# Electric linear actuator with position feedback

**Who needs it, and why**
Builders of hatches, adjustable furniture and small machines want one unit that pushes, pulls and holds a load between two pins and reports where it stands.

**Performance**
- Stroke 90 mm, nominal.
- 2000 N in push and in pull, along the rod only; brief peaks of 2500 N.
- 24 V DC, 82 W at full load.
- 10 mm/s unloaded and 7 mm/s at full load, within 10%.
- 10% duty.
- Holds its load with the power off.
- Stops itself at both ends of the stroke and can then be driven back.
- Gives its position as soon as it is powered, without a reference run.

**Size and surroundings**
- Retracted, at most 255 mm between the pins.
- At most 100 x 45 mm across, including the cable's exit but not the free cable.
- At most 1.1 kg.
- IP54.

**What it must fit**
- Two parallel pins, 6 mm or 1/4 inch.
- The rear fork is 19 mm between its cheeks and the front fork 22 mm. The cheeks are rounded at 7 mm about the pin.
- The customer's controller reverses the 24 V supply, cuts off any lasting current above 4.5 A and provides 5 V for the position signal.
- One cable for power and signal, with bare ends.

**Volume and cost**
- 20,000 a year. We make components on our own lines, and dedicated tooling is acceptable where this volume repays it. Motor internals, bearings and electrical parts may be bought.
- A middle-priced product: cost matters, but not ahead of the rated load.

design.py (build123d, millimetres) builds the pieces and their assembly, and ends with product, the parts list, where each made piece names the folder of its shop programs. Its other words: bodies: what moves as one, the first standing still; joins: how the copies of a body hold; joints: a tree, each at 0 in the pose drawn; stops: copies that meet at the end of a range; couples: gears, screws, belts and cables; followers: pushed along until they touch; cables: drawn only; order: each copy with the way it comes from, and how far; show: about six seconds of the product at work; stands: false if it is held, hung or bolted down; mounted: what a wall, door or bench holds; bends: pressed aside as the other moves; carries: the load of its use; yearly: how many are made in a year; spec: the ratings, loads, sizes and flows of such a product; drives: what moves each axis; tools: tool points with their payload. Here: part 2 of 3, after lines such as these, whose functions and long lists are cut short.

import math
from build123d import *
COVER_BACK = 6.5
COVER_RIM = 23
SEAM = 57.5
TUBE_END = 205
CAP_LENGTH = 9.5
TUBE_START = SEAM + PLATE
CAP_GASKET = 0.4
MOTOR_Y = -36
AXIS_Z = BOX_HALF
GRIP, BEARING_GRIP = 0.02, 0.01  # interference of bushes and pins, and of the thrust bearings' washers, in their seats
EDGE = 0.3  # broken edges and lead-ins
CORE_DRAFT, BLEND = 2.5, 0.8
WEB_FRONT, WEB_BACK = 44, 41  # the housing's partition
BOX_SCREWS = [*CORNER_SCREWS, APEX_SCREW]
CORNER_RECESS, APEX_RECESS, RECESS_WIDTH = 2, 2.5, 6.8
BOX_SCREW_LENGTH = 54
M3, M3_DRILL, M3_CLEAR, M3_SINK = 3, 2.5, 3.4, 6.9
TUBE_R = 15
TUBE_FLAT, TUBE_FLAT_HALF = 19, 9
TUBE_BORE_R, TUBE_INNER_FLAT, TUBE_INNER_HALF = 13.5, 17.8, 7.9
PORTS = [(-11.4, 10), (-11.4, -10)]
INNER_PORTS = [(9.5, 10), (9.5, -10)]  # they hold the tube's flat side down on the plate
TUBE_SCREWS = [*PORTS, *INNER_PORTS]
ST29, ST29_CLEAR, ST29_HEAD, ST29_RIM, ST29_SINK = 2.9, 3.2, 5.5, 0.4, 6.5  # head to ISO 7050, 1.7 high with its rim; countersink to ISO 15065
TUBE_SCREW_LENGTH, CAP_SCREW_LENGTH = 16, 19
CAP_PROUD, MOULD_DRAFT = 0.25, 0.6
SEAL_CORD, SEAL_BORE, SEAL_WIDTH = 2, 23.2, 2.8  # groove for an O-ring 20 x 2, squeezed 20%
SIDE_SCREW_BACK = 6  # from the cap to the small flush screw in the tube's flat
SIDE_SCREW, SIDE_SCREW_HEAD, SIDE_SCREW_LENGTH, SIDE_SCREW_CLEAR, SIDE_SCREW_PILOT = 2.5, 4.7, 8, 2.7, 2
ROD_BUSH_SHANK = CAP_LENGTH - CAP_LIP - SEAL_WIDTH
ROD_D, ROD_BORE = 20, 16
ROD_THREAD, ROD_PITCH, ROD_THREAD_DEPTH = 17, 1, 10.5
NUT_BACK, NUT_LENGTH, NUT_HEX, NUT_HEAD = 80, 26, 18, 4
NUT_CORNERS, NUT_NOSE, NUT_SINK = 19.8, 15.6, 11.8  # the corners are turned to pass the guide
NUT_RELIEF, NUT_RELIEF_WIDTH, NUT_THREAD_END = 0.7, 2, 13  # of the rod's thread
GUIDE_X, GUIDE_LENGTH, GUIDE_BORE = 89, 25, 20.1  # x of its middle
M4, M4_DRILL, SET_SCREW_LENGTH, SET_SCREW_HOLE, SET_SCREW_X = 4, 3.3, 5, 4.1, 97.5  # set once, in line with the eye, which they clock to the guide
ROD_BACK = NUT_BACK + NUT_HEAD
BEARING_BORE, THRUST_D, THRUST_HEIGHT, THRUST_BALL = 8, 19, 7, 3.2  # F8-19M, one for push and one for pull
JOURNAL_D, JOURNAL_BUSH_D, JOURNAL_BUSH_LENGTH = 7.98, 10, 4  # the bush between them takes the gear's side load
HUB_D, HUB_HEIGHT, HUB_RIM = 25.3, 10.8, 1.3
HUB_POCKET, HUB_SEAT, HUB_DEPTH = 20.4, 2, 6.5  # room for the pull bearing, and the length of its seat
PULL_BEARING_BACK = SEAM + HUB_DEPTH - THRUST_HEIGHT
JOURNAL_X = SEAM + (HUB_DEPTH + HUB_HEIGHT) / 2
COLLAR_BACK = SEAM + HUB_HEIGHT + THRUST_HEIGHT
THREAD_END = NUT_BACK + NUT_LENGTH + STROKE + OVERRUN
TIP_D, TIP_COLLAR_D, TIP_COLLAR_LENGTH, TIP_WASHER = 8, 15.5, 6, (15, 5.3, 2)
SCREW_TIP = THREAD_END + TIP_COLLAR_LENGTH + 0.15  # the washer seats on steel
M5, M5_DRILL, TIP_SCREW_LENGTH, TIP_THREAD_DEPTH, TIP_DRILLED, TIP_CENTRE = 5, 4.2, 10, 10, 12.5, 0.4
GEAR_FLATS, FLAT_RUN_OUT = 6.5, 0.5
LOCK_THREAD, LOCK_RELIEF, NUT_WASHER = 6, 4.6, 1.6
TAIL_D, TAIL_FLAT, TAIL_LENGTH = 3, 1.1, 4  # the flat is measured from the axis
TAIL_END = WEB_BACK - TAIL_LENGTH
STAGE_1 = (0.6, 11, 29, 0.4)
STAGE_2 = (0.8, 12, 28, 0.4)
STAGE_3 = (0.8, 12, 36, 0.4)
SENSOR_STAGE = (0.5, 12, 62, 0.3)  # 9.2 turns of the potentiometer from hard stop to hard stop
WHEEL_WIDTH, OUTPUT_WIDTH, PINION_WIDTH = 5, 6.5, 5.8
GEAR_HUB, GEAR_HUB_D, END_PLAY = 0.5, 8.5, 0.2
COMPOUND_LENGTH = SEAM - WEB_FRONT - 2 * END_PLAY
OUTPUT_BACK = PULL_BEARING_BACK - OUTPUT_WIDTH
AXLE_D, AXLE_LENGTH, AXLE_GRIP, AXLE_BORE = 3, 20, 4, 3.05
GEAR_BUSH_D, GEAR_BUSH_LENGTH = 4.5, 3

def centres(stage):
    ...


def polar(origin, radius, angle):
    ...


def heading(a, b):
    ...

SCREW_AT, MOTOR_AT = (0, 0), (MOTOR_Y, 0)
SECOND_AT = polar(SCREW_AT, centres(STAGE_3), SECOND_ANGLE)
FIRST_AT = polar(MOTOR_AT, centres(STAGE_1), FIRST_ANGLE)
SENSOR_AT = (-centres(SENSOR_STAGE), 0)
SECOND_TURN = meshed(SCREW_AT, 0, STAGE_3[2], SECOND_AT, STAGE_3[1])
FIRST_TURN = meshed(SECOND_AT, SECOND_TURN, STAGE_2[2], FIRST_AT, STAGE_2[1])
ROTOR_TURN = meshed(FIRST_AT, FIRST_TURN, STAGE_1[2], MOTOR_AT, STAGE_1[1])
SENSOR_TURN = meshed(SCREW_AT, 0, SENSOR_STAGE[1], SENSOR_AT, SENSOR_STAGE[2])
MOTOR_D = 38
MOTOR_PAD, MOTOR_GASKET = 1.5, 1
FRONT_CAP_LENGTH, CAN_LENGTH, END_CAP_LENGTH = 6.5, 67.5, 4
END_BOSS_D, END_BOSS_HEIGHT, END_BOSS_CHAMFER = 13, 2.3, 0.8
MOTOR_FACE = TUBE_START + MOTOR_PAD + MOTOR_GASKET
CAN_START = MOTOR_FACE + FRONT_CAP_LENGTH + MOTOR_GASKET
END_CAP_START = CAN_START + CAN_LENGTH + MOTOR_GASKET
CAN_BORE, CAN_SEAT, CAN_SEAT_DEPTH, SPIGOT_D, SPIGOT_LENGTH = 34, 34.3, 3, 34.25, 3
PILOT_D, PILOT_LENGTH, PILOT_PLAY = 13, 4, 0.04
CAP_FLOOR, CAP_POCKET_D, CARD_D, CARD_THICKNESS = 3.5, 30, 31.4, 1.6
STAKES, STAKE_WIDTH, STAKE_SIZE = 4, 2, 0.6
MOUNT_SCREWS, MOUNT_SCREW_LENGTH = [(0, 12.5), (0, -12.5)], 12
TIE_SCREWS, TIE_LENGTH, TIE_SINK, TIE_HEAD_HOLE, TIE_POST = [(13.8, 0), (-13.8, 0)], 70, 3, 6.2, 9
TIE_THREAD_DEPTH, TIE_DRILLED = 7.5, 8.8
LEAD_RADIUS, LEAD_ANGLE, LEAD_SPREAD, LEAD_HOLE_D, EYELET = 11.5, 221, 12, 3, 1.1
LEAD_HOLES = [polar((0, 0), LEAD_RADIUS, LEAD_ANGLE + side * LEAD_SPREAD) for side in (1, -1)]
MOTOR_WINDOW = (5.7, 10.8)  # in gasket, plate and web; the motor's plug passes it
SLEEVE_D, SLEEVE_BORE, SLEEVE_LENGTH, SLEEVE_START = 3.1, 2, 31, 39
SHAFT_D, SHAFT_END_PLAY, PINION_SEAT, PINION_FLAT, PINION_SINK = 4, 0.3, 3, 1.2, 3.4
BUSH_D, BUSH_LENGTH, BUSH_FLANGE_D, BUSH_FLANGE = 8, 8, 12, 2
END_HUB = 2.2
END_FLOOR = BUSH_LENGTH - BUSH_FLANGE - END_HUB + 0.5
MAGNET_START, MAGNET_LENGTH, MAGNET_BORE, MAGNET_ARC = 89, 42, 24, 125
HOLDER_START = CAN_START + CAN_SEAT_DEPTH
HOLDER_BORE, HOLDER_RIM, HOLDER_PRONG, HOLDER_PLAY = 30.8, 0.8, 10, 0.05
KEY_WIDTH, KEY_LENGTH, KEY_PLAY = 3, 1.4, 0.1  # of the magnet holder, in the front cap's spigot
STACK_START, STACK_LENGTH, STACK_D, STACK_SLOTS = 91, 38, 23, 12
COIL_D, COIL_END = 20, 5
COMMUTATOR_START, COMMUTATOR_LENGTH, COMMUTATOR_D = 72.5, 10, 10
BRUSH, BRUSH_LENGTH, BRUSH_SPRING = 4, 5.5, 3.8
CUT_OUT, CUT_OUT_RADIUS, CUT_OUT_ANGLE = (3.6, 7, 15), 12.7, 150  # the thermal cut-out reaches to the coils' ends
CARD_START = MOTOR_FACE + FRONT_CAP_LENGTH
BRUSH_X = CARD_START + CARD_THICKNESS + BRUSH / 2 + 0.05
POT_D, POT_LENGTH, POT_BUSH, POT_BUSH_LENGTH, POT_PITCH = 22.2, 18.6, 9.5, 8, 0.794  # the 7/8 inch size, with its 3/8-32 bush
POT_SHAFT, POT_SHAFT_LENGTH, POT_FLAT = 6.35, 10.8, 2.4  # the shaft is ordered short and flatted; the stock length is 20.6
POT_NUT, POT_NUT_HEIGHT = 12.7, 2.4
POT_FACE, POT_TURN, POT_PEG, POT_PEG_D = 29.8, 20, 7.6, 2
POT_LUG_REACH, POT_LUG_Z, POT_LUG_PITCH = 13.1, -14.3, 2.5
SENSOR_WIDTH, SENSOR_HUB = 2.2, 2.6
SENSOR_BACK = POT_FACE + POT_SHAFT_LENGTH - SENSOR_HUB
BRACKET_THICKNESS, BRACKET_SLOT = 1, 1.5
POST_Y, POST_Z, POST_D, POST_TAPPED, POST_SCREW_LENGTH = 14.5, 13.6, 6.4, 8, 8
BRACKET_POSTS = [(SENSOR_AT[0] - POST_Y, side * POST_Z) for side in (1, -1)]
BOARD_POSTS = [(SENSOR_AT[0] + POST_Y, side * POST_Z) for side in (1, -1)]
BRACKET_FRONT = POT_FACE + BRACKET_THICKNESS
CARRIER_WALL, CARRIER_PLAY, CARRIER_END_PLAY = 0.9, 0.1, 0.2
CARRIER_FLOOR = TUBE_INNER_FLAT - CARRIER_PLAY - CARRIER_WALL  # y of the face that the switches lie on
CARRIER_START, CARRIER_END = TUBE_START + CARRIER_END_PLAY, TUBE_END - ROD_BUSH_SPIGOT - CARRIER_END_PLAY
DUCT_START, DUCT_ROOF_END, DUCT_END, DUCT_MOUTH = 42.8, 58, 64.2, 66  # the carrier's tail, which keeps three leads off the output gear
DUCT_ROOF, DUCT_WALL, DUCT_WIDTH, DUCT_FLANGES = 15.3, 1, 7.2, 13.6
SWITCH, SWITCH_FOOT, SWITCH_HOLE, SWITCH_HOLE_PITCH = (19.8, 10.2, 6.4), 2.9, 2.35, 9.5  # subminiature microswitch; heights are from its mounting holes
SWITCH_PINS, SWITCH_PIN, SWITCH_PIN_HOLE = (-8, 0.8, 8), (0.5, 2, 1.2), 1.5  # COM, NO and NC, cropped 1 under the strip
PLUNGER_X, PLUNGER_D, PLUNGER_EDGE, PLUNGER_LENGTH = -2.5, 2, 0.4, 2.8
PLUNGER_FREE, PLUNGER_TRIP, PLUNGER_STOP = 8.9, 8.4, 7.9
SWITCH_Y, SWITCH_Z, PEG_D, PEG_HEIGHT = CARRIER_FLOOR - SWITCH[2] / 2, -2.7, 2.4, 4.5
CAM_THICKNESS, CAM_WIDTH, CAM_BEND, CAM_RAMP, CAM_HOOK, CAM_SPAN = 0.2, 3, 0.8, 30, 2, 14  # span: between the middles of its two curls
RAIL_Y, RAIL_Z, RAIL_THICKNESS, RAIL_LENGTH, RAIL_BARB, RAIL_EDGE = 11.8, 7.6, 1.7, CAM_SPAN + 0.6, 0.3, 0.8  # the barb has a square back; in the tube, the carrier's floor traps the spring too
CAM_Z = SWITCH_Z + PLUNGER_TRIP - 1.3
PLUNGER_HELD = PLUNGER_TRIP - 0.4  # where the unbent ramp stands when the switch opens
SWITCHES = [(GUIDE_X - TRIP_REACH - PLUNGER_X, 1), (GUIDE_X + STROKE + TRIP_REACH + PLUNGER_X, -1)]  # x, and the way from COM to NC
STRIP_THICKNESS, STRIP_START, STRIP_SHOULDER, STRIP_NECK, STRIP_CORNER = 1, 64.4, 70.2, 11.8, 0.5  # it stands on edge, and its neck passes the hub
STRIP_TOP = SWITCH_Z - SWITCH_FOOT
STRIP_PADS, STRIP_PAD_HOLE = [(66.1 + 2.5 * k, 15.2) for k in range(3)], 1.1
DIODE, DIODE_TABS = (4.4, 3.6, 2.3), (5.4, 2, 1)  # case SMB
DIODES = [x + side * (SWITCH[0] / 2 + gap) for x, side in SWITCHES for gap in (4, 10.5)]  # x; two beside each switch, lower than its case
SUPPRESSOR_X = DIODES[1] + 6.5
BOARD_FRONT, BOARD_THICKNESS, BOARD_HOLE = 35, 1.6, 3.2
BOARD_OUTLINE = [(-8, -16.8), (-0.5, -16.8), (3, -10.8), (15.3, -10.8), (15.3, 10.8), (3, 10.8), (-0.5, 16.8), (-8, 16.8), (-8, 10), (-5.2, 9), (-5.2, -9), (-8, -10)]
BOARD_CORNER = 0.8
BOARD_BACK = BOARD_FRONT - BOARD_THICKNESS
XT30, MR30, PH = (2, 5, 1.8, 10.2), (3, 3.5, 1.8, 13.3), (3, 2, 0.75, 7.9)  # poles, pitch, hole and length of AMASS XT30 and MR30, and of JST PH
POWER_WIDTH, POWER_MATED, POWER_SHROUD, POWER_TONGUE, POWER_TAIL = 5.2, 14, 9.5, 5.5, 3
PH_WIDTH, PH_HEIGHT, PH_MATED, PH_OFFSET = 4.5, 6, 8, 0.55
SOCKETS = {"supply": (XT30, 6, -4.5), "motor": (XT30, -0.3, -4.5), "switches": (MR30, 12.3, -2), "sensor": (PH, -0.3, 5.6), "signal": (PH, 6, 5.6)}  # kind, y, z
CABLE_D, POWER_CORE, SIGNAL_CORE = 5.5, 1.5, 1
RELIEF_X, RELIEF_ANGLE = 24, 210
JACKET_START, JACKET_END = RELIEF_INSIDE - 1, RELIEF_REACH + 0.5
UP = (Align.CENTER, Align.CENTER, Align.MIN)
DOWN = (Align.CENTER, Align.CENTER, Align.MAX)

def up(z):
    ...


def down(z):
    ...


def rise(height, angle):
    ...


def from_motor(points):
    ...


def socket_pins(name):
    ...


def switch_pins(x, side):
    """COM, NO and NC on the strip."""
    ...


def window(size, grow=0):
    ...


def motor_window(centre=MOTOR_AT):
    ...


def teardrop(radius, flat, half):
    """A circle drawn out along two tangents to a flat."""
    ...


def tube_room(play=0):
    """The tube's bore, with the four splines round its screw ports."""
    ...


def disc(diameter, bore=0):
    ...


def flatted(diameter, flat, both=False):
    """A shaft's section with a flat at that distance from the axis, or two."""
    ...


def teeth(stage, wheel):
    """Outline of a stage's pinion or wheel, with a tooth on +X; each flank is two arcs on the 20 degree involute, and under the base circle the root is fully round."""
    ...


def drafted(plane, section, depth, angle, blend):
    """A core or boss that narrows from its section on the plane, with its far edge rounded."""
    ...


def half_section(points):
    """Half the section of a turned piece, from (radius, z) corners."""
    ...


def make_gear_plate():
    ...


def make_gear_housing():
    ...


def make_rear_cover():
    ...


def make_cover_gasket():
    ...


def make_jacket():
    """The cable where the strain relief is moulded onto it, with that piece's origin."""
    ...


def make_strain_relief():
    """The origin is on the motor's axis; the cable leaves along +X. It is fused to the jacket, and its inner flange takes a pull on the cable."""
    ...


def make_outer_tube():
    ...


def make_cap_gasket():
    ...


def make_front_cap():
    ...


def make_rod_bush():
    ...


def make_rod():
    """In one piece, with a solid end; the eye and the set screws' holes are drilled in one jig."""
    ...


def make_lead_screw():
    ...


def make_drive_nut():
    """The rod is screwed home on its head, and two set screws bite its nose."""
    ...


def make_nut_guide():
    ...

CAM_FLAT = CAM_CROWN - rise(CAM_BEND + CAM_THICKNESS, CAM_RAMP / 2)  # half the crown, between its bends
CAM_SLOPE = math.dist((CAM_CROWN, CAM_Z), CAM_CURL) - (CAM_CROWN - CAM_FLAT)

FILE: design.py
def make_cam_spring():
    """A bow with X along the rod; Z = 0 is the crown's face. Its curled ends slide on the ends of the guide's rail."""
    radius = CAM_BEND + CAM_THICKNESS / 2
    with BuildPart() as spring:
        with BuildSketch(Plane.XZ):
            with BuildLine():
                crown = Line((0, CAM_THICKNESS / 2), (CAM_FLAT, CAM_THICKNESS / 2))
                knee = JernArc(crown @ 1, crown % 1, radius, CAM_RAMP)
                ramp = PolarLine(knee @ 1, CAM_SLOPE, CAM_RAMP)
                curl = JernArc(ramp @ 1, ramp % 1, radius, 180 - CAM_RAMP)
                PolarLine(curl @ 1, CAM_HOOK, 180)
            trace(line_width=CAM_THICKNESS)
        extrude(amount=CAM_WIDTH / 2, both=True)
        mirror(about=Plane.YZ)
    return spring.part


def make_tip_collar():
    """Steadies the screw's tip in the rod, and is the outer hard stop: solid, and backed by a heavy washer."""
    with BuildPart() as collar:
        Cone(TIP_COLLAR_D / 2, TIP_COLLAR_D / 2 - rise(TIP_COLLAR_LENGTH, MOULD_DRAFT), TIP_COLLAR_LENGTH, align=UP)
        chamfer(collar.faces().sort_by(Axis.Z)[-1].edges(), 0.6)
        Cylinder(TIP_D / 2 + 0.08, TIP_COLLAR_LENGTH, align=UP, mode=Mode.SUBTRACT)
    return collar.part


# ================================================================ gears
def make_motor_pinion():
    with BuildPart() as pinion:
        extrude(teeth(STAGE_1, False), PINION_WIDTH)
        extrude(flatted(PINION_SEAT, PINION_FLAT), PINION_WIDTH, mode=Mode.SUBTRACT)
        with Locations(up(PINION_WIDTH)):
            Cone(0, PINION_SINK / 2, PINION_SINK / 2, align=DOWN, mode=Mode.SUBTRACT)
    return pinion.part


def compound_gear(wheel_stage, pinion_stage, stock=0):
    """Z = 0 is the pinion's end; the wheel and its thrust hub lie on top."""
    wheel_top = COMPOUND_LENGTH - GEAR_HUB
    with BuildPart() as gear:
        extrude(teeth(pinion_stage, False), wheel_top - WHEEL_WIDTH)
        extrude(up(wheel_top - WHEEL_WIDTH) * teeth(wheel_stage, True), WHEEL_WIDTH)
        with Locations(up(wheel_top)):
            Cone(GEAR_HUB_D / 2, GEAR_HUB_D / 2 - GEAR_HUB, GEAR_HUB, align=UP)
        Cylinder(GEAR_BUSH_D / 2 - stock, COMPOUND_LENGTH, align=UP, mode=Mode.SUBTRACT)  # seat of the wrapped bushes, H7
    return gear.part


def make_first_gear():
    return compound_gear(STAGE_1, STAGE_2)


def make_second_gear():
    return compound_gear(STAGE_2, STAGE_3)


def output_bore():
    return flatted(BEARING_BORE + 0.1, GEAR_FLATS / 2 + 0.05, both=True)


def make_output_gear():
    with BuildPart() as gear:
        extrude(teeth(STAGE_3, True), OUTPUT_WIDTH)
        extrude(output_bore(), OUTPUT_WIDTH, mode=Mode.SUBTRACT)
    return gear.part


def make_sensor_pinion():
    with BuildPart() as pinion:
        extrude(teeth(SENSOR_STAGE, False), TAIL_LENGTH)
        extrude(flatted(TAIL_D - 0.08, TAIL_FLAT - 0.02), TAIL_LENGTH, mode=Mode.SUBTRACT)
    return pinion.part


def make_sensor_wheel():
    with BuildPart() as wheel:
        extrude(teeth(SENSOR_STAGE, True), SENSOR_WIDTH)
        add(drafted(down(SENSOR_WIDTH), disc(2 * centres(SENSOR_STAGE) - 12), SENSOR_WIDTH / 2, 5, BLEND), mode=Mode.SUBTRACT)
        Cone(POT_SHAFT / 2 + 1.8, POT_SHAFT / 2 + 1.6, SENSOR_HUB, align=UP)
        extrude(flatted(POT_SHAFT - 0.1, POT_FLAT - 0.04), SENSOR_HUB, mode=Mode.SUBTRACT)
    return wheel.part


BRACKET_OUTLINE = [(-POST_Y - 4.2, -POST_Z - 3.3), (-POST_Y + 4.2, -POST_Z - 3.3), (8.5, -6), (8.5, 6), (-POST_Y + 4.2, POST_Z + 3.3), (-POST_Y - 4.2, POST_Z + 3.3)]
BRACKET_CORNER, BRACKET_HOLE, BRACKET_PEG_HOLE = 2.5, POT_BUSH + 0.2, POT_PEG_D + 0.2
BRACKET_PEG = polar((0, 0), POT_PEG, POT_TURN + 180)


def make_sensor_bracket():
    """Its slots set the sensor gears' mesh."""
    with BuildPart() as bracket:
        with BuildSketch() as blank:
            Polygon(*BRACKET_OUTLINE, align=None)
            fillet(blank.vertices(), BRACKET_CORNER)
            Circle(BRACKET_HOLE / 2, mode=Mode.SUBTRACT)
            with Locations(BRACKET_PEG):
                Circle(BRACKET_PEG_HOLE / 2, mode=Mode.SUBTRACT)
            with Locations((-POST_Y, POST_Z), (-POST_Y, -POST_Z)):
                SlotCenterToCenter(BRACKET_SLOT, M3_CLEAR, mode=Mode.SUBTRACT)
        extrude(amount=BRACKET_THICKNESS)
    return bracket.part


# ================================================================ motor
def motor_front_cap_body(stock):
    """Z = 0 is the mounting face; the pilot stands toward -Z."""
    rim, spigot, pilot, top = MOTOR_D / 2 + stock, SPIGOT_D / 2 + stock, (PILOT_D - PILOT_PLAY) / 2 + stock, FRONT_CAP_LENGTH + SPIGOT_LENGTH
    card, bush, lean = CARD_D / 2 - stock, BUSH_D / 2 - stock, 0.8 * stock
    if stock:
        corners = [(bush - lean, -PILOT_LENGTH - stock), (pilot, -PILOT_LENGTH - stock), (pilot + lean, -stock), (rim, -stock), (rim + lean, FRONT_CAP_LENGTH + stock),
                   (spigot + lean, FRONT_CAP_LENGTH + stock), (spigot, top + stock), (card, top + stock), (card - lean, FRONT_CAP_LENGTH), (bush + lean, FRONT_CAP_LENGTH)]
    else:
        corners = [(bush, -PILOT_LENGTH), (pilot - EDGE, -PILOT_LENGTH), (pilot, EDGE - PILOT_LENGTH), (pilot, 0), (rim, 0), (rim, FRONT_CAP_LENGTH),
                   (spigot, FRONT_CAP_LENGTH), (spigot, top - EDGE), (spigot - EDGE, top), (card + EDGE, top), (card, top - EDGE), (card, FRONT_CAP_LENGTH),
                   (bush + EDGE, FRONT_CAP_LENGTH), (bush + EDGE, CAP_FLOOR), (bush, CAP_FLOOR - EDGE)]
    with BuildPart() as cap:
        revolve(half_section(corners), Axis.Z)
        with BuildSketch(down(FRONT_CAP_LENGTH)):
            Circle(CAP_POCKET_D / 2 - 0.4)
            with Locations(MOUNT_SCREWS):
                Circle(3.2, mode=Mode.SUBTRACT)
            with Locations(TIE_SCREWS):
                Circle(TIE_HEAD_HOLE / 2 + 1.4, mode=Mode.SUBTRACT)
        extrude(amount=FRONT_CAP_LENGTH - CAP_FLOOR, taper=5, mode=Mode.SUBTRACT)
        with BuildSketch(up(FRONT_CAP_LENGTH + CARD_THICKNESS)):  # the notch for the magnet holder's key
            with Locations((-SPIGOT_D / 2, 0)):
                Rectangle(2 * KEY_WIDTH, KEY_WIDTH + KEY_PLAY)
        extrude(amount=SPIGOT_LENGTH, taper=-3, mode=Mode.SUBTRACT)
        if not stock:
            with Locations(down(0)):
                with Locations(TIE_SCREWS):
                    CounterBoreHole(M3_CLEAR / 2, TIE_HEAD_HOLE / 2, TIE_SINK, FRONT_CAP_LENGTH)
                with Locations(MOUNT_SCREWS):
                    CounterSinkHole(M3 / 2, M3 / 2 + EDGE, FRONT_CAP_LENGTH, 90)
                with Locations([(x, -y) for x, y in LEAD_HOLES]):
                    CounterSinkHole(LEAD_HOLE_D / 2, LEAD_HOLE_D / 2 + EDGE, CAP_FLOOR, 90)
    return cap.part


def make_motor_front_cap():
    """Its spigot is staked over the brush card."""
    with BuildPart() as cap:
        add(motor_front_cap_body(0))
        with PolarLocations(CARD_D / 2, STAKES, 45):
            with Locations(up(FRONT_CAP_LENGTH + SPIGOT_LENGTH)):
                Box(STAKE_SIZE + EDGE, STAKE_WIDTH, STAKE_SIZE, align=(Align.MIN, Align.CENTER, Align.MAX), mode=Mode.SUBTRACT)
            with Locations((0.1, 0, FRONT_CAP_LENGTH + CARD_THICKNESS)):
                Box(STAKE_SIZE + 0.1, STAKE_WIDTH, STAKE_SIZE, align=(Align.MAX, Align.CENTER, Align.MIN))
    return cap.part


def motor_end_cap_body(stock):
    """Z = 0 is the face under the gasket; spigot, hub and the tie screws' posts stand toward -Z."""
    rim, spigot, boss, bush, lean = MOTOR_D / 2 + stock, SPIGOT_D / 2 + stock, END_BOSS_D / 2 + stock, BUSH_D / 2 - stock, 0.8 * stock
    face, top, floor = END_CAP_LENGTH + stock, END_CAP_LENGTH + END_BOSS_HEIGHT + stock, END_FLOOR - stock
    inside = [(CAP_POCKET_D / 2, -SPIGOT_LENGTH), (CAP_POCKET_D / 2 - 0.4, 1), (BUSH_FLANGE_D / 2 + 0.8, 1), (BUSH_FLANGE_D / 2 + 0.5, -END_HUB)]
    if stock:
        corners = [(0, top), (boss, top), (boss + lean, face), (rim, face), (rim + lean, -stock), (spigot + lean, -stock), (spigot, -SPIGOT_LENGTH),
                   *inside, (bush, -END_HUB), (bush - 1.5 * lean, floor), (0, floor)]
    else:
        corners = [(0, top), (boss - END_BOSS_CHAMFER, top), (boss, top - END_BOSS_CHAMFER), (boss, face), (rim - EDGE, face), (rim, face - EDGE), (rim, 0), (spigot, 0), (spigot, EDGE - SPIGOT_LENGTH),
                   (spigot - EDGE, -SPIGOT_LENGTH), *inside, (bush + EDGE, -END_HUB), (bush, EDGE - END_HUB), (bush, floor), (0, floor)]
    with BuildPart() as cap:
        revolve(half_section(corners), Axis.Z)
        with Locations([(*at, 1) for at in TIE_SCREWS]):
            Cone(2.5, 3, TIE_POST + 1, align=DOWN)
        if not stock:
            with Locations(down(-TIE_POST)):
                with Locations(TIE_SCREWS):
                    CounterSinkHole(M3 / 2, M3 / 2 + EDGE, TIE_THREAD_DEPTH, 90)
                    Hole(M3_DRILL / 2, TIE_DRILLED)
    return cap.part


def make_motor_end_cap():
    return motor_end_cap_body(0)


def make_motor_can():
    with BuildPart() as can:
        Cylinder(MOTOR_D / 2, CAN_LENGTH, align=UP)
        Cylinder(CAN_BORE / 2, CAN_LENGTH, align=UP, mode=Mode.SUBTRACT)
        with Locations(up(0), down(CAN_LENGTH)):
            Cylinder(CAN_SEAT / 2, CAN_SEAT_DEPTH, align=UP, mode=Mode.SUBTRACT)
            Cone(CAN_SEAT / 2 + EDGE, CAN_SEAT / 2, EDGE, align=UP, mode=Mode.SUBTRACT)
    return can.part


def make_motor_gasket():
    with BuildPart() as gasket:
        with BuildSketch():
            Circle(MOTOR_D / 2)
            Circle(PILOT_D / 2 + 0.1, mode=Mode.SUBTRACT)
            with Locations(MOUNT_SCREWS):
                Circle(M3_CLEAR / 2, mode=Mode.SUBTRACT)
            with Locations(motor_window((0, 0))):
                add(window(MOTOR_WINDOW), mode=Mode.SUBTRACT)
        extrude(amount=MOTOR_GASKET)
    return gasket.part


def ring(outside, bore, height):
    with BuildPart() as piece:
        Cylinder(outside / 2, height, align=UP)
        Cylinder(bore / 2, height, align=UP, mode=Mode.SUBTRACT)
    return piece.part


def make_can_gasket():
    return ring(MOTOR_D, CAN_SEAT, MOTOR_GASKET)


def make_magnet():
    with BuildPart() as magnet:
        with BuildSketch(Plane.XZ.rotated((0, 0, 90 - MAGNET_ARC / 2))):
            with Locations((MAGNET_BORE / 2, 0)):
                Rectangle((CAN_BORE - MAGNET_BORE) / 2 - 0.03, MAGNET_LENGTH, align=(Align.MIN, Align.MIN))
        revolve(axis=Axis.Z, revolution_arc=MAGNET_ARC)
    return magnet.part


def make_magnet_holder():
    """Z = 0 is the can's shoulder. The magnets stand on its ring, between its prongs; its one key sets them in line with the brushes."""
    bore, outside, height = HOLDER_BORE / 2, (CAN_BORE - HOLDER_PLAY) / 2, MAGNET_START - HOLDER_START
    with BuildPart() as holder:
        revolve(Rot(0, 0, 90) * half_section([
            (bore + rise(HOLDER_RIM + height, MOULD_DRAFT), -HOLDER_RIM), (SPIGOT_D / 2, -HOLDER_RIM), (SPIGOT_D / 2, 0), (outside, 0),
            (outside - rise(height + HOLDER_PRONG, MOULD_DRAFT), height + HOLDER_PRONG), (bore + rise(HOLDER_PRONG, MOULD_DRAFT), height + HOLDER_PRONG), (bore, height),
        ]), Axis.Z)
        for turn in (90, 270):
            with BuildSketch(up(height)):
                Polygon((0, 0), *[polar((0, 0), CAN_BORE, turn + k * (MAGNET_ARC + 1) / 2) for k in (-1, 0, 1)], align=None)
            extrude(amount=HOLDER_PRONG, taper=-2, mode=Mode.SUBTRACT)
        with Locations((0.1 - outside, 0, -HOLDER_RIM)):
            Box(outside - CARD_D / 2 - 0.25, KEY_WIDTH, KEY_LENGTH, align=(Align.MIN, Align.CENTER, Align.MAX))
        chamfer(holder.faces().sort_by(Axis.Z)[0].edges().filter_by(Axis.X), EDGE)
    return holder.part


def armature_slots():
    with BuildSketch() as slots:
        with PolarLocations(0, STACK_SLOTS):
            Polygon((5.5, -0.6), (10, -1.8), (10, 1.8), (5.5, 0.6), align=None)
    return slots.sketch


def make_armature():
    """Shaft, thrust collars and laminations; Z = 0 is the pinion's shoulder, at the seam."""
    front_collar = MOTOR_FACE + CAP_FLOOR + BUSH_FLANGE + SHAFT_END_PLAY - SEAM
    rear_collar = END_CAP_START - END_HUB - BUSH_FLANGE - SHAFT_END_PLAY - SEAM
    with BuildPart() as armature:
        extrude(up(-PINION_WIDTH) * flatted(PINION_SEAT + 0.02, PINION_FLAT), PINION_WIDTH)
        chamfer(armature.faces().sort_by(Axis.Z)[0].edges(), EDGE)
        Cylinder(SHAFT_D / 2 - 0.015, rear_collar + BUSH_LENGTH, align=UP)
        with Locations(up(front_collar), down(rear_collar)):
            Cylinder(3.5, 1.2, align=UP)
        with BuildSketch(up(STACK_START - SEAM)):
            Circle(STACK_D / 2)
            add(armature_slots(), mode=Mode.SUBTRACT)
            with PolarLocations(STACK_D / 2, STACK_SLOTS):
                Rectangle(4, 1.4, mode=Mode.SUBTRACT)
        extrude(amount=STACK_LENGTH)
    return armature.part


def make_winding():
    """Coils and commutator, with the armature's origin."""
    start, commutator = STACK_START - SEAM, COMMUTATOR_START - SEAM
    with BuildPart() as winding:
        with Locations(down(start), up(start + STACK_LENGTH)):
            Cylinder(COIL_D / 2 + 0.5, COIL_END, align=UP)
        rims = winding.edges().filter_by(GeomType.CIRCLE).group_by(Axis.Z)
        fillet(rims[0] + rims[-1], 3)
        extrude(up(start) * armature_slots(), STACK_LENGTH)
        with Locations(up(commutator)):
            Cylinder(COMMUTATOR_D / 2, COMMUTATOR_LENGTH, align=UP)
            Cylinder(COMMUTATOR_D / 2 - 1, start - commutator, align=UP)
        Cylinder(SHAFT_D / 2 - 0.015, 2 * CAN_LENGTH, align=UP, mode=Mode.SUBTRACT)
    return winding.part


def make_brush_card():
    inner, outer = BUSH_FLANGE_D / 2, COMMUTATOR_D / 2 + BRUSH_LENGTH + BRUSH_SPRING
    with BuildPart() as card:
        with BuildSketch():
            Circle(CARD_D / 2 + 0.05)
            Circle(inner, mode=Mode.SUBTRACT)
            with Locations(TIE_SCREWS):
                Circle(M3_CLEAR / 2, mode=Mode.SUBTRACT)
            with Locations(LEAD_HOLES):
                Circle(EYELET / 2, mode=Mode.SUBTRACT)
        extrude(amount=CARD_THICKNESS)
        with Locations(up(CARD_THICKNESS)):
            with PolarLocations(inner, 2, 90):
                Box(outer - inner + 0.7, BRUSH + 1.3, BRUSH + 0.7, align=(Align.MIN, Align.CENTER, Align.MIN))
                Box(outer - inner, BRUSH + 0.1, BRUSH + 0.1, align=(Align.MIN, Align.CENTER, Align.MIN), mode=Mode.SUBTRACT)
                Box(BRUSH_LENGTH - 1, 1.8, BRUSH + 0.7, align=(Align.MIN, Align.CENTER, Align.MIN), mode=Mode.SUBTRACT)  # the pigtail's slot
    return card.part


def make_cut_out():
    """Bimetal, wired on the brush card between one eyelet and its brush."""
    with BuildPart() as cut_out:
        Box(*CUT_OUT, align=UP)
        fillet(cut_out.edges().filter_by(Axis.Z), 1)
    return cut_out.part


def make_brush():
    with BuildPart() as brush:
        Box(BRUSH, BRUSH, BRUSH_LENGTH, align=UP)
    return brush.part


def make_brush_spring():
    return ring(3.6, 3, BRUSH_SPRING)


def make_motor_bush():
    with BuildPart() as bush:
        Cylinder(BUSH_FLANGE_D / 2, BUSH_FLANGE, align=UP)
        Cylinder((BUSH_D + GRIP) / 2, BUSH_LENGTH - BUSH_FLANGE, align=DOWN)  # sold oversize for a seat of H7
        Cylinder(SHAFT_D / 2, 2 * BUSH_LENGTH, mode=Mode.SUBTRACT)
        rims = bush.edges().filter_by(GeomType.CIRCLE).group_by(Axis.Z)
        chamfer(rims[0] + rims[-1], 0.2)
    return bush.part


# ================================================================ boards and electric parts
def make_switch_carrier():
    """Z is the product's x. Its floor and side wall lie between the strip's joints and the tube; its pegs locate the switches."""
    inset, back = CARRIER_PLAY + CARRIER_WALL, CARRIER_FLOOR + CARRIER_WALL
    with BuildPart() as carrier:
        with BuildSketch(up(CARRIER_START)):
            with Locations((CARRIER_FLOOR, 0)):
                Rectangle(TUBE_R, 2 * TUBE_R, align=(Align.MIN, Align.CENTER))
            with Locations((INNER_PORTS[1][0], 0)):
                Rectangle(TUBE_R, TUBE_R, align=(Align.MIN, Align.MAX))
            add(tube_room(CARRIER_PLAY), mode=Mode.INTERSECT)
            add(teardrop(TUBE_BORE_R - inset, CARRIER_FLOOR, TUBE_INNER_HALF - 0.7 * inset), mode=Mode.SUBTRACT)
        extrude(amount=CARRIER_END - CARRIER_START)
        along = (Align.MAX, Align.CENTER, Align.MIN)
        with Locations((back, 0, DUCT_START)):
            Box(CARRIER_WALL, DUCT_FLANGES, CARRIER_START - DUCT_START, align=along)
            fillet(carrier.edges().filter_by(Axis.X).group_by(Axis.Z)[0], 2)
            Box(back - DUCT_ROOF, DUCT_WIDTH + 2 * DUCT_WALL, DUCT_END - DUCT_START, align=along)
            Box(back - DUCT_ROOF - DUCT_WALL, DUCT_WIDTH, DUCT_END - DUCT_START, align=along, mode=Mode.SUBTRACT)
        with Locations((back, 0, DUCT_ROOF_END)):
            Box(back - DUCT_ROOF, DUCT_WIDTH, DUCT_MOUTH - DUCT_ROOF_END, align=along, mode=Mode.SUBTRACT)
        with Locations([Plane((CARRIER_FLOOR, SWITCH_Z, x + k * SWITCH_HOLE_PITCH / 2), z_dir=(-1, 0, 0)) for x, _ in SWITCHES for k in (1, -1)]):
            Cylinder(PEG_D / 2, PEG_HEIGHT, align=UP)
        chamfer(carrier.edges().filter_by(GeomType.CIRCLE).filter_by(lambda edge: edge.is_closed).group_by(Axis.X)[0], EDGE)
    return carrier.part


def make_switch_strip():
    """X and Y are the product's x and y."""
    inner = SWITCH_Y - SWITCH[2] / 2
    with BuildPart() as strip:
        with BuildSketch() as outline:
            Polygon((STRIP_START, STRIP_NECK), (STRIP_SHOULDER - 1.3, STRIP_NECK), (STRIP_SHOULDER + 1.3, inner), (CARRIER_END - 0.3, inner), (CARRIER_END - 0.3, CARRIER_FLOOR), (STRIP_START, CARRIER_FLOOR), align=None)
            fillet(outline.vertices(), STRIP_CORNER)
            with Locations([pin for switch in SWITCHES for pin in switch_pins(*switch)]):
                Circle(SWITCH_PIN_HOLE / 2, mode=Mode.SUBTRACT)
            with Locations(STRIP_PADS):
                Circle(STRIP_PAD_HOLE / 2, mode=Mode.SUBTRACT)
        extrude(amount=STRIP_THICKNESS)
    return strip.part


def make_diode():
    """X is the product's x, and Z = 0 is the strip's face. The suppressor has the same case."""
    with BuildPart() as diode:
        Box(*DIODE, align=UP)
        Box(*DIODE_TABS, align=UP)
    return diode.part


def make_junction_board():
    """Its top faces the cover, so that its Y is the product's -z."""
    with BuildPart() as board:
        with BuildSketch() as outline:
            Polygon(*[(y, -z) for y, z in BOARD_OUTLINE[::-1]], align=None)
            fillet(outline.vertices(), BOARD_CORNER)
            with Locations(BOARD_POSTS):
                Circle(BOARD_HOLE / 2, mode=Mode.SUBTRACT)
            for name, (kind, *_) in SOCKETS.items():
                with Locations([(y, -z) for y, z in socket_pins(name)]):
                    Circle(kind[2] / 2, mode=Mode.SUBTRACT)
        extrude(amount=BOARD_THICKNESS)
    return board.part


def make_switch_case():
    """The origin lies between its mounting holes; the plunger points to +Y."""
    with BuildPart() as case:
        with Locations((0, -SWITCH_FOOT, 0)):
            Box(*SWITCH, align=(Align.CENTER, Align.MIN, Align.CENTER))
        chamfer(case.edges().filter_by(Axis.Z), 0.4)
        with GridLocations(SWITCH_HOLE_PITCH, 1, 2, 1):
            Cylinder(SWITCH_HOLE / 2, SWITCH[2], mode=Mode.SUBTRACT)
        with Locations(Plane((PLUNGER_X, PLUNGER_STOP - PLUNGER_LENGTH, 0), z_dir=(0, 1, 0))):
            Cylinder(PLUNGER_D / 2 + 0.05, PLUNGER_LENGTH, align=UP, mode=Mode.SUBTRACT)
        with Locations([(x, -SWITCH_FOOT, 0) for x in SWITCH_PINS]):
            Box(*SWITCH_PIN, align=(Align.CENTER, Align.MAX, Align.CENTER))
    return case.part


def make_switch_plunger():
    with BuildPart() as plunger:
        Cylinder(PLUNGER_D / 2, PLUNGER_LENGTH, align=DOWN)
        fillet(plunger.edges().group_by(Axis.Z)[-1], PLUNGER_EDGE)
    return plunger.part


def power_outline(length, inset=0):
    """The bevelled end keys it."""
    with BuildSketch() as outline:
        Rectangle(length - 2 * inset, POWER_WIDTH - 2 * inset)
        chamfer(outline.vertices().group_by(Axis.X)[0], 1.3 - 0.6 * inset)
    return outline.sketch


def power_half(kind, male, on_board):
    """Half an XT30 or MR30 pair; Z = 0 is its back, with pins for the board or with solder cups."""
    poles, pitch, hole, length = kind
    body = POWER_SHROUD if male else POWER_MATED - POWER_SHROUD
    with BuildPart() as half:
        extrude(power_outline(length), body)
        extrude(up(body) * power_outline(length, 0.6), -POWER_TONGUE if male else POWER_TONGUE, mode=Mode.SUBTRACT if male else Mode.ADD)
        with GridLocations(pitch, 1, poles, 1):
            if male:
                Cylinder(1, body - 0.7, align=UP)
            else:
                with Locations(up(body)):
                    Cylinder(0.98, POWER_TONGUE, align=UP, mode=Mode.SUBTRACT)  # the split pins spring in these
            Cylinder(hole / 2 - 0.1 if on_board else 1.3, POWER_TAIL, align=DOWN)
    return half.part


def make_sensor_socket():
    poles, pitch, _, length = PH
    with BuildPart() as socket:
        with Locations((0, -PH_OFFSET)):
            Box(length, PH_WIDTH, PH_HEIGHT, align=UP)
            with Locations(up(1.8)):
                Box(length - 1.1, PH_WIDTH - 1.1, PH_HEIGHT, align=UP, mode=Mode.SUBTRACT)
                Box(1.5, PH_WIDTH, PH_HEIGHT, align=(Align.CENTER, Align.MIN, Align.MIN), mode=Mode.SUBTRACT)  # keyway
        with Locations(up(-3.2)):
            with GridLocations(pitch, 1, poles, 1):
                Box(0.5, 0.5, 8.4, align=UP)
    return socket.part


def make_sensor_plug():
    poles, pitch, _, length = PH
    with BuildPart() as plug:
        with Locations((0, -PH_OFFSET, 1.8)):
            Box(length - 1.1, PH_WIDTH - 1.1, PH_MATED - 1.8, align=UP)
            Box(1.3, PH_WIDTH / 2, PH_HEIGHT - 1.8, align=(Align.CENTER, Align.MIN, Align.MIN))  # key
        with GridLocations(pitch, 1, poles, 1):
            Box(0.5, 0.42, 5.4, align=UP, mode=Mode.SUBTRACT)  # sprung contacts
    return plug.part


def make_pot_body():
    """Z = 0 is the mounting face; the lugs point to +X."""
    with BuildPart() as body:
        Cylinder(POT_D / 2, POT_LENGTH, align=DOWN)
        chamfer(body.edges().filter_by(GeomType.CIRCLE), 0.6)
        Cylinder(POT_BUSH / 2, POT_BUSH_LENGTH, align=UP)
        with Locations((-POT_PEG, 0)):
            Cylinder(POT_PEG_D / 2, BRACKET_THICKNESS, align=UP)
        with Locations([(0, k * POT_LUG_PITCH, POT_LUG_Z) for k in (-1, 0, 1)]):
            Box(POT_LUG_REACH, 0.5, 2, align=(Align.MIN, Align.CENTER, Align.CENTER))
        Cylinder(POT_SHAFT / 2 + 0.02, 2 * POT_BUSH_LENGTH, mode=Mode.SUBTRACT)
    return body.part


def make_pot_shaft():
    with BuildPart() as shaft:
        with Locations(up(POT_SHAFT_LENGTH)):
            Cylinder(POT_SHAFT / 2, POT_SHAFT_LENGTH + POT_BUSH_LENGTH - 0.1, align=DOWN)
        with Locations((0, POT_FLAT + 1, POT_SHAFT_LENGTH)):
            Box(POT_SHAFT, 2, SENSOR_HUB, align=DOWN, mode=Mode.SUBTRACT)
    return shaft.part


# ================================================================ standard parts
def hex_nut(flats, thread, height, collar=0):
    with BuildPart() as nut:
        with BuildSketch():
            RegularPolygon(flats / 2, 6, major_radius=False)
        extrude(amount=height)
        if collar:
            with Locations(up(height)):
                Cone(flats / 2 - 0.3, flats / 2 - 1, collar, align=UP)
        Cylinder(thread / 2, height + collar, align=UP, mode=Mode.SUBTRACT)
    return nut.part


def pan_screw(thread, length, head, height, point=0):
    with BuildPart() as screw:
        Cylinder(head / 2, height, align=UP)
        fillet(screw.edges().filter_by(GeomType.CIRCLE).sort_by(Axis.Z)[-1], 0.55 * height)
        Cylinder(thread / 2, length - point, align=DOWN)
        if point:
            with Locations(up(-length)):
                Cone(0.1 * thread, thread / 2, point, align=UP)
        with Locations(up(height)):
            with PolarLocations(0, 2, angular_range=180):
                Box(0.55 * head, 0.12 * head, 0.6 * height, align=DOWN, mode=Mode.SUBTRACT)
    return screw.part

def countersunk_screw(thread, length, head, point=0, cross=False, rim=0):
    edge = [(head / 2, 0), (head / 2, -rim)] if rim else [(head / 2, 0)]
    with BuildPart() as screw:
        revolve(half_section([(0, 0), *edge, (thread / 2, (thread - head) / 2 - rim), (thread / 2, max(point, EDGE) - length), (0.1 * thread if point else thread / 2 - EDGE, -length), (0, -length)]), Axis.Z)
        if cross:
            with PolarLocations(0, 2, angular_range=180):
                Box(0.5 * head, 0.12 * head, 0.2 * head, align=DOWN, mode=Mode.SUBTRACT)
        else:
            with BuildSketch():
                RegularPolygon(1, 6, major_radius=False)
            extrude(amount=-1.3, mode=Mode.SUBTRACT)
    return screw.part


def make_set_screw():
    with BuildPart() as screw:
        Cylinder(M4 / 2, SET_SCREW_LENGTH, align=DOWN)
        chamfer(screw.edges().group_by(Axis.Z)[0], 0.75)
        with BuildSketch():
            RegularPolygon(1, 6, major_radius=False)
        extrude(amount=-2, mode=Mode.SUBTRACT)
    return screw.part


def make_gear_pin():
    with BuildPart() as pin:
        Cylinder(AXLE_D / 2, AXLE_LENGTH, align=UP)
        chamfer(pin.edges().filter_by(GeomType.CIRCLE), EDGE)
    return pin.part


def make_o_ring():
    with BuildPart() as seal:
        Torus((ROD_D + SEAL_CORD) / 2, SEAL_CORD / 2)
    return seal.part


def make_thrust_race():
    """Housing washer, cage and balls."""
    washer = (THRUST_HEIGHT - THRUST_BALL) / 2
    with BuildPart() as race:
        add(ring(THRUST_D, BEARING_BORE + 0.2, washer + 0.1))
        with Locations(up(THRUST_HEIGHT / 2)):
            Cylinder(THRUST_D / 2 - 0.3, 1)
            Cylinder(BEARING_BORE / 2 + 0.3, 1, mode=Mode.SUBTRACT)
            with PolarLocations((THRUST_D + BEARING_BORE) / 4, 8):
                Sphere(THRUST_BALL / 2)
    return race.part


def make_thrust_washer():
    return ring(THRUST_D - 0.2, BEARING_BORE, (THRUST_HEIGHT - THRUST_BALL) / 2)


# ================================================================ places
def point(x, at=SCREW_AT):
    return x, at[0], AXIS_Z + at[1]


def forward(x, at=SCREW_AT, turn=0):
    """A piece with its Z toward the rod's tip."""
    return Location(Plane(point(x, at), x_dir=(0, 1, 0), z_dir=(1, 0, 0))) * Rot(0, 0, turn)


def backward(x, at=SCREW_AT, turn=0):
    """A piece with its Z toward the rear pin; turn is still measured about +x."""
    return forward(x, at, turn) * Rot(180, 0, 0)


def switch_place(x, side):
    return Location(Plane(point(x, (SWITCH_Y, SWITCH_Z)), x_dir=(side, 0, 0), z_dir=(0, -side, 0)))


def plunger_top(x, side, height):
    return point(x + side * PLUNGER_X, (SWITCH_Y, SWITCH_Z + height))


def socket_place(name):
    return backward(BOARD_BACK, SOCKETS[name][1:], 90)


def plug_place(name):
    return forward(BOARD_BACK - POWER_MATED, SOCKETS[name][1:], 90)


def brush_place(side, radius):
    return Location(Plane(point(BRUSH_X, (MOTOR_Y, side * radius)), x_dir=(1, 0, 0), z_dir=(0, 0, side)))


def wire(diameter, colour, corners, bend=None):
    """A lead along straight runs between corners (x, y, height above the rod's axis), each corner bent round."""
    bend, corners = bend or 3.1 * diameter, [Vector(point(x, (y, z))) for x, y, z in corners]
    ways = [(b - a).normalized() for a, b in zip(corners, corners[1:])]
    through = [(corners[0], ways[0])]
    for corner, before, after in zip(corners[1:], ways, ways[1:]):
        tangent = rise(bend, before.get_angle(after) / 2)
        through += [(corner - before * tangent, before), (corner + after * tangent, after)]
    through.append((corners[-1], ways[-1]))
    return {"d": diameter, "finish": colour, "through": [["frame", list(at), list(way)] for at, way in through]}


PLUG_X, CUP_X = BOARD_BACK - PH_MATED, BOARD_BACK - POWER_MATED - POWER_TAIL / 2


def supply_cable():
    # The lead runs on for most of a metre to five tinned ends
    start, outside = polar(MOTOR_AT, JACKET_END, RELIEF_ANGLE), polar(MOTOR_AT, JACKET_END + 6, RELIEF_ANGLE)
    floor = CABLE_D / 2 - AXIS_Z
    return wire(CABLE_D, "black rubber", [(RELIEF_X, *start), (RELIEF_X, *outside), (26, -86, floor), (33, -99, floor)])


def core_start(along, across):
    """The first two corners of a core, from its place in the jacket."""
    start = polar(polar(MOTOR_AT, JACKET_START, RELIEF_ANGLE), across, RELIEF_ANGLE - 90)
    return [(RELIEF_X + along, *start), (RELIEF_X + along, *polar(start, -3.5, RELIEF_ANGLE))]


def to_cup(corners, name, pole):
    """The corners, and on to the side of a plug's solder cup."""
    pin = socket_pins(name)[pole]
    return [*corners, (CUP_X, *polar(pin, 1.3, heading(pin, corners[-1][1:])))]


def power_core(pole, colour, place, run):
    """Under the potentiometer to the supply plug."""
    return wire(POWER_CORE, colour, to_cup([*core_start(*place), *run], "supply", pole))


def signal_core(pole, colour, place, level):
    """Over the potentiometer to the signal plug."""
    y, z = socket_pins("signal")[pole]
    return wire(SIGNAL_CORE, colour, [*core_start(*place), (level + 5, -36, 4), (level + 5, -26, 13), (level + 5, -12, 13), (level, 1, z + 7), (level, y, z), (PLUG_X, y, z)])


def motor_lead(pole, colour, level, run):
    """From an eyelet of the brush card through cap, plate and web, then under the potentiometer to the motor's plug."""
    y, z = from_motor(LEAD_HOLES)[pole]
    return wire(POWER_CORE, colour, to_cup([(CARD_START, y, z), (level, y, z), *run], "motor", pole))


def switch_lead(pole, colour):
    """From the strip through the carrier's duct to the switch plug."""
    (x, y), z, (pin_y, pin_z) = STRIP_PADS[pole], 1.8 * pole - 0.9, socket_pins("switches")[pole]
    duct, beside, mouth = DUCT_ROOF + DUCT_WALL + POWER_CORE / 2, pin_y + 4, CUP_X - POWER_TAIL / 2
    return wire(POWER_CORE, colour, [
        (x, y, STRIP_TOP), (x, y, z), (DUCT_ROOF_END + 1, duct, z), (DUCT_START, duct, z), (WEB_BACK - 3, beside, z),
        (mouth + 8, beside, pin_z), (mouth, beside, pin_z), (mouth, pin_y - 0.8, pin_z),
    ])


def sensor_lead(pole, colour):
    lug = polar(polar(SENSOR_AT, POT_LUG_REACH, POT_TURN), (pole - 1) * POT_LUG_PITCH, POT_TURN + 90)
    level, pin = POT_FACE + POT_LUG_Z, socket_pins("sensor")[pole]
    return wire(SIGNAL_CORE, colour, [(level, *lug), (level, *pin), (PLUG_X, *pin)])


if __name__ == "__main__":
    can_gasket, magnet, motor_bush, brush, brush_spring = make_can_gasket(), make_magnet(), make_motor_bush(), make_brush(), make_brush_spring()
    gear_pin, set_screw, switch_case, switch_plunger = make_gear_pin(), make_set_screw(), make_switch_case(), make_switch_plunger()
    sensor_socket, sensor_plug = make_sensor_socket(), make_sensor_plug()
    diode = make_diode()
    thrust_race, thrust_washer = make_thrust_race(), make_thrust_washer()
    gear_bush, sleeve = ring(GEAR_BUSH_D + GRIP, AXLE_D + 0.03, GEAR_BUSH_LENGTH), ring(SLEEVE_D, SLEEVE_BORE, SLEEVE_LENGTH)
    box_screw, tie_screw, post_screw = (pan_screw(M3, length, 5.6, 2.4) for length in (BOX_SCREW_LENGTH, TIE_LENGTH, POST_SCREW_LENGTH))
    cap_screw = pan_screw(ST29, CAP_SCREW_LENGTH, 5.5, 2.4, 2.3)
    tube_screw, mount_screw = countersunk_screw(ST29, TUBE_SCREW_LENGTH, ST29_HEAD, 2.3, cross=True, rim=ST29_RIM), countersunk_screw(M3, MOUNT_SCREW_LENGTH, 6.7)
    assembly = Compound(children=[
        forward(SEAM) * make_gear_plate(),  # Gear plate-1
        forward(SEAM) * make_gear_housing(),  # Gear housing-1
        forward(COVER_RIM) * make_cover_gasket(),  # Cover gasket-1
        forward(COVER_RIM) * make_rear_cover(),  # Rear cover-1
        *[backward(COVER_BACK + recess, at) * box_screw for at, recess in zip(BOX_SCREWS, (CORNER_RECESS, CORNER_RECESS, APEX_RECESS))],  # Cover screw
        forward(RELIEF_X, MOTOR_AT, RELIEF_ANGLE) * make_strain_relief(),  # Strain relief-1
        forward(RELIEF_X, MOTOR_AT, RELIEF_ANGLE) * make_jacket(),  # Supply cable-1
        forward(TUBE_START) * make_outer_tube(),  # Outer tube-1
        forward(TUBE_END - CAP_GASKET) * make_cap_gasket(),  # Cap gasket-1
        *[backward(SEAM + 0.1, at) * tube_screw for at in TUBE_SCREWS],  # Tube screw
        forward(TUBE_END) * make_front_cap(),  # Front cap-1
        forward(TUBE_END) * make_rod_bush(),  # Rod bush-1
        forward(TUBE_END + ROD_BUSH_SHANK + SEAL_WIDTH / 2) * make_o_ring(),  # Rod seal-1
        *[forward(TUBE_END + CAP_LENGTH, at) * cap_screw for at in PORTS],  # Cap screw
        Location(Plane(point(TUBE_END - SIDE_SCREW_BACK, (TUBE_FLAT, 0)), z_dir=(0, 1, 0))) * countersunk_screw(SIDE_SCREW, SIDE_SCREW_LENGTH, SIDE_SCREW_HEAD, cross=True),  # Side screw-1
        forward(ROD_BACK) * make_rod(),  # Rod-1
        forward(NUT_BACK) * make_drive_nut(),  # Drive nut-1
        forward(GUIDE_X) * make_nut_guide(),  # Nut guide-1
        *[Location(Plane(point(SET_SCREW_X, (0, side * (NUT_NOSE / 2 + SET_SCREW_LENGTH))), z_dir=(0, 0, side))) * set_screw for side in (1, -1)],  # Set screw
        Pos(point(GUIDE_X, (RAIL_Y + CAM_WIDTH / 2 + 0.05, CAM_Z))) * make_cam_spring(),  # Cam spring-1
        forward(COLLAR_BACK) * make_lead_screw(),  # Lead screw-1
        forward(THREAD_END) * make_tip_collar(),  # Tip collar-1
        forward(SCREW_TIP) * ring(*TIP_WASHER),  # Tip washer-1
        forward(SCREW_TIP + TIP_WASHER[2]) * pan_screw(M5, TIP_SCREW_LENGTH, 9.5, 3.7),  # Tip screw-1
        forward(SEAM + HUB_HEIGHT) * thrust_race,  # Thrust bearing race-1
        backward(COLLAR_BACK) * thrust_washer,  # Thrust bearing washer-1
        backward(SEAM + HUB_DEPTH) * thrust_race,  # Thrust bearing race-2
        forward(PULL_BEARING_BACK) * thrust_washer,  # Thrust bearing washer-2
        forward(JOURNAL_X - JOURNAL_BUSH_LENGTH / 2) * ring(JOURNAL_BUSH_D + GRIP, BEARING_BORE + 0.02, JOURNAL_BUSH_LENGTH),  # Journal bush-1
        forward(OUTPUT_BACK) * make_output_gear(),  # Output gear-1
        backward(OUTPUT_BACK) * ring(12, 6.4, NUT_WASHER),  # Nut washer-1
        backward(OUTPUT_BACK - NUT_WASHER) * hex_nut(10, LOCK_THREAD, 5.2, 1.8),  # Lock nut-1
        *[backward(SEAM + AXLE_GRIP, at) * gear_pin for at in (FIRST_AT, SECOND_AT)],  # Gear pin
        backward(SEAM - END_PLAY, SECOND_AT, SECOND_TURN) * make_second_gear(),  # Second gear-1
        forward(WEB_FRONT + END_PLAY, FIRST_AT, FIRST_TURN) * make_first_gear(),  # First gear-1
        *[place * gear_bush for at in (FIRST_AT, SECOND_AT) for place in (forward(WEB_FRONT + END_PLAY, at), backward(SEAM - END_PLAY, at))],  # Gear bush
        forward(SEAM - PINION_WIDTH, MOTOR_AT, ROTOR_TURN) * make_motor_pinion(),  # Motor pinion-1
        forward(MOTOR_FACE - MOTOR_GASKET, MOTOR_AT) * make_motor_gasket(),  # Motor gasket-1
        forward(MOTOR_FACE, MOTOR_AT) * make_motor_front_cap(),  # Motor front cap-1
        *[forward(x - MOTOR_GASKET, MOTOR_AT) * can_gasket for x in (CAN_START, END_CAP_START)],  # Can gasket
        forward(CAN_START, MOTOR_AT) * make_motor_can(),  # Motor can-1
        forward(END_CAP_START, MOTOR_AT) * make_motor_end_cap(),  # Motor end cap-1
        *[forward(MAGNET_START, MOTOR_AT, turn) * magnet for turn in (0, 180)],  # Magnet
        forward(HOLDER_START, MOTOR_AT) * make_magnet_holder(),  # Magnet holder-1
        forward(MOTOR_FACE + CAP_FLOOR, MOTOR_AT) * motor_bush,  # Motor bush-1
        backward(END_CAP_START - END_HUB, MOTOR_AT) * motor_bush,  # Motor bush-2
        forward(SEAM, MOTOR_AT, ROTOR_TURN) * make_armature(),  # Armature-1
        forward(SEAM, MOTOR_AT, ROTOR_TURN) * make_winding(),  # Armature winding-1
        forward(CARD_START, MOTOR_AT) * make_brush_card(),  # Brush card-1
        forward(CARD_START + CARD_THICKNESS, polar(MOTOR_AT, CUT_OUT_RADIUS, CUT_OUT_ANGLE), CUT_OUT_ANGLE) * make_cut_out(),  # Thermal cut-out-1
        *[brush_place(side, COMMUTATOR_D / 2) * brush for side in (1, -1)],  # Brush
        *[brush_place(side, COMMUTATOR_D / 2 + BRUSH_LENGTH) * brush_spring for side in (1, -1)],  # Brush spring
        *[forward(SLEEVE_START, at) * sleeve for at in from_motor(LEAD_HOLES)],  # Lead sleeve
        *[backward(MOTOR_FACE + TIE_SINK, at) * tie_screw for at in from_motor(TIE_SCREWS)],  # Tie screw
        *[backward(SEAM + 0.1, at) * mount_screw for at in from_motor(MOUNT_SCREWS)],  # Motor screw
        forward(TAIL_END) * make_sensor_pinion(),  # Sensor pinion-1
        forward(SENSOR_BACK, SENSOR_AT, SENSOR_TURN) * make_sensor_wheel(),  # Sensor wheel-1
        forward(POT_FACE, SENSOR_AT, POT_TURN) * make_pot_body(),  # Potentiometer-1
        forward(POT_FACE, SENSOR_AT, SENSOR_TURN) * make_pot_shaft(),  # Potentiometer shaft-1
        forward(BRACKET_FRONT, SENSOR_AT) * hex_nut(POT_NUT, POT_BUSH, POT_NUT_HEIGHT),  # Potentiometer nut-1
        forward(POT_FACE, SENSOR_AT) * make_sensor_bracket(),  # Sensor bracket-1
        *[backward(x, at) * post_screw for x, posts in ((POT_FACE, BRACKET_POSTS), (BOARD_BACK, BOARD_POSTS)) for at in posts],  # Post screw
        forward(0) * make_switch_carrier(),  # Switch carrier-1
        Pos(point(0, (0, STRIP_TOP - STRIP_THICKNESS))) * make_switch_strip(),  # Switch strip-1
        *[Pos(point(x, (SWITCH_Y, STRIP_TOP))) * diode for x in DIODES],  # Diode
        Pos(point(SUPPRESSOR_X, (SWITCH_Y, STRIP_TOP))) * make_diode(),  # Suppressor-1
        *[switch_place(*switch) * switch_case for switch in SWITCHES],  # Limit switch
        *[Pos(plunger_top(*switch, height)) * switch_plunger for switch, height in zip(SWITCHES, (PLUNGER_HELD, PLUNGER_FREE))],  # Limit switch plunger
        backward(BOARD_FRONT) * make_junction_board(),  # Junction board-1
        socket_place("supply") * power_half(XT30, male=True, on_board=True),  # Supply socket-1
        plug_place("supply") * power_half(XT30, male=False, on_board=False),  # Supply plug-1
        socket_place("motor") * power_half(XT30, male=False, on_board=True),  # Power socket-1
        plug_place("motor") * power_half(XT30, male=True, on_board=False),  # Power plug-1
        socket_place("switches") * power_half(MR30, male=False, on_board=True),  # Switch socket-1
        plug_place("switches") * power_half(MR30, male=True, on_board=False),  # Switch plug-1
        *[socket_place(name) * sensor_socket for name in ("sensor", "signal")],  # Sensor socket
        *[socket_place(name) * sensor_plug for name in ("sensor", "signal")],  # Sensor plug
    ])

# ================================================================ product
ALONG, BACK = [1, 0, 0], [-1, 0, 0]
CAST_FINISH, GASKET_FINISH = "#b9b7bd paint", "#8a2a24 plastic"
MOTOR = "armature for a 38 mm DC motor, 24 V 5500 rpm 55 W"
BRUSH_SET = "brush card 31 mm with two sprung carbon brushes and a self-resetting thermal cut-out 120 C, 24 V 10 A"
LIMIT_SWITCH = "subminiature microswitch 20 x 10 x 6.4 with pin plunger, changeover, 10 A 250 V AC and 30 V DC, PCB pins"
POTENTIOMETER = f"ten-turn wirewound potentiometer 22 mm, 10k 2 W, bush 3/8-32 x {POT_BUSH_LENGTH}, shaft cut to {POT_SHAFT_LENGTH} and flatted to order"
PLUGS = [("Supply", 1), ("Power", 1), ("Switch", 1), ("Sensor", 1), ("Sensor", 2)]
THRUST_BEARING = "thrust ball bearing F8-19M, 8 x 19 x 7"


def made(folder, material, finish, **more):
    return {"folder": folder, "material": material, "finish": finish, **more}


def bought(name, material, finish, grams, **more):
    return {"bought": name, "material": material, "finish": finish, "grams": grams, **more}


def thread(male, diameter, pitch, start, end, at=(0, 0)):
    return {"male": male, "d": diameter, "pitch": pitch, "from": [*at, start], "to": [*at, end]}


def long_screw(length):
    return bought(f"pan head screw with cross recess M3 x {length}, 8.8, head to ISO 7045", "steel", "zinc steel", round(0.4 + 0.045 * length, 1), threads=[thread(True, M3, 0.5, 0, -length)])


def hinge(name, at, x):
    return {"name": name, "type": "hinge", "on": "frame", "moves": name, "at": point(x, at), "axis": ALONG}


def put(*copies, way=None, travel=30, **more):
    return {"put": list(copies), **({"from": way, "travel": travel} if way else {}), **more}


product = {
    "name": "DC linear actuator with potentiometer, 24 V, 90 mm, 2000 N",
    "yearly": 20000,
    "pieces": {
        "Gear plate": made("gear_plate", "aluminium A380", CAST_FINISH),
        "Gear housing": made("gear_housing", "aluminium A380", CAST_FINISH),
        "Rear cover": made("rear_cover", "aluminium A380", CAST_FINISH),
        "Cover gasket": made("cover_gasket", "card", GASKET_FINISH),
        "Motor gasket": made("motor_gasket", "card", GASKET_FINISH),
        "Can gasket": made("can_gasket", "card", GASKET_FINISH),
        "Cap gasket": made("cap_gasket", "card", GASKET_FINISH),
        "Strain relief": made("strain_relief", "TPE", "black plastic"),
        "Supply cable": bought("cable 5.5 with TPE jacket, 2 x 20 AWG and 3 x 26 AWG", "TPE", "black rubber", 0.9),
        "Outer tube": made("outer_tube", "aluminium 6063-T6", "aluminium"),
        "Front cap": made("front_cap", "PA6-GF30", "black plastic"),
        "Rod bush": made("rod_bush", "acetal (POM)", "white plastic"),
        "Rod": made("rod", "aluminium 6061-T6", "aluminium", threads=[thread(False, ROD_THREAD, ROD_PITCH, 0, ROD_THREAD_DEPTH)]),
        "Drive nut": made("drive_nut", "phosphor bronze", "bronze", threads=[thread(True, ROD_THREAD, ROD_PITCH, NUT_HEAD + NUT_RELIEF_WIDTH, NUT_THREAD_END)]),
        "Nut guide": made("nut_guide", "acetal (POM)", "white plastic"),
        "Cam spring": made("cam_spring", "stainless spring steel 301", "stainless steel", flexible=True),
        "Lead screw": made("lead_screw", "steel C45", "steel"),
        "Tip collar": made("tip_collar", "PA6", "white plastic"),
        "Output gear": made("output_gear", "sintered steel", "steel"),
        "Second gear": made("second_gear", "sintered steel", "steel"),
        "First gear": made("first_gear", "sintered steel", "steel"),
        "Motor pinion": made("motor_pinion", "alloy steel 42CrMo4", "steel"),
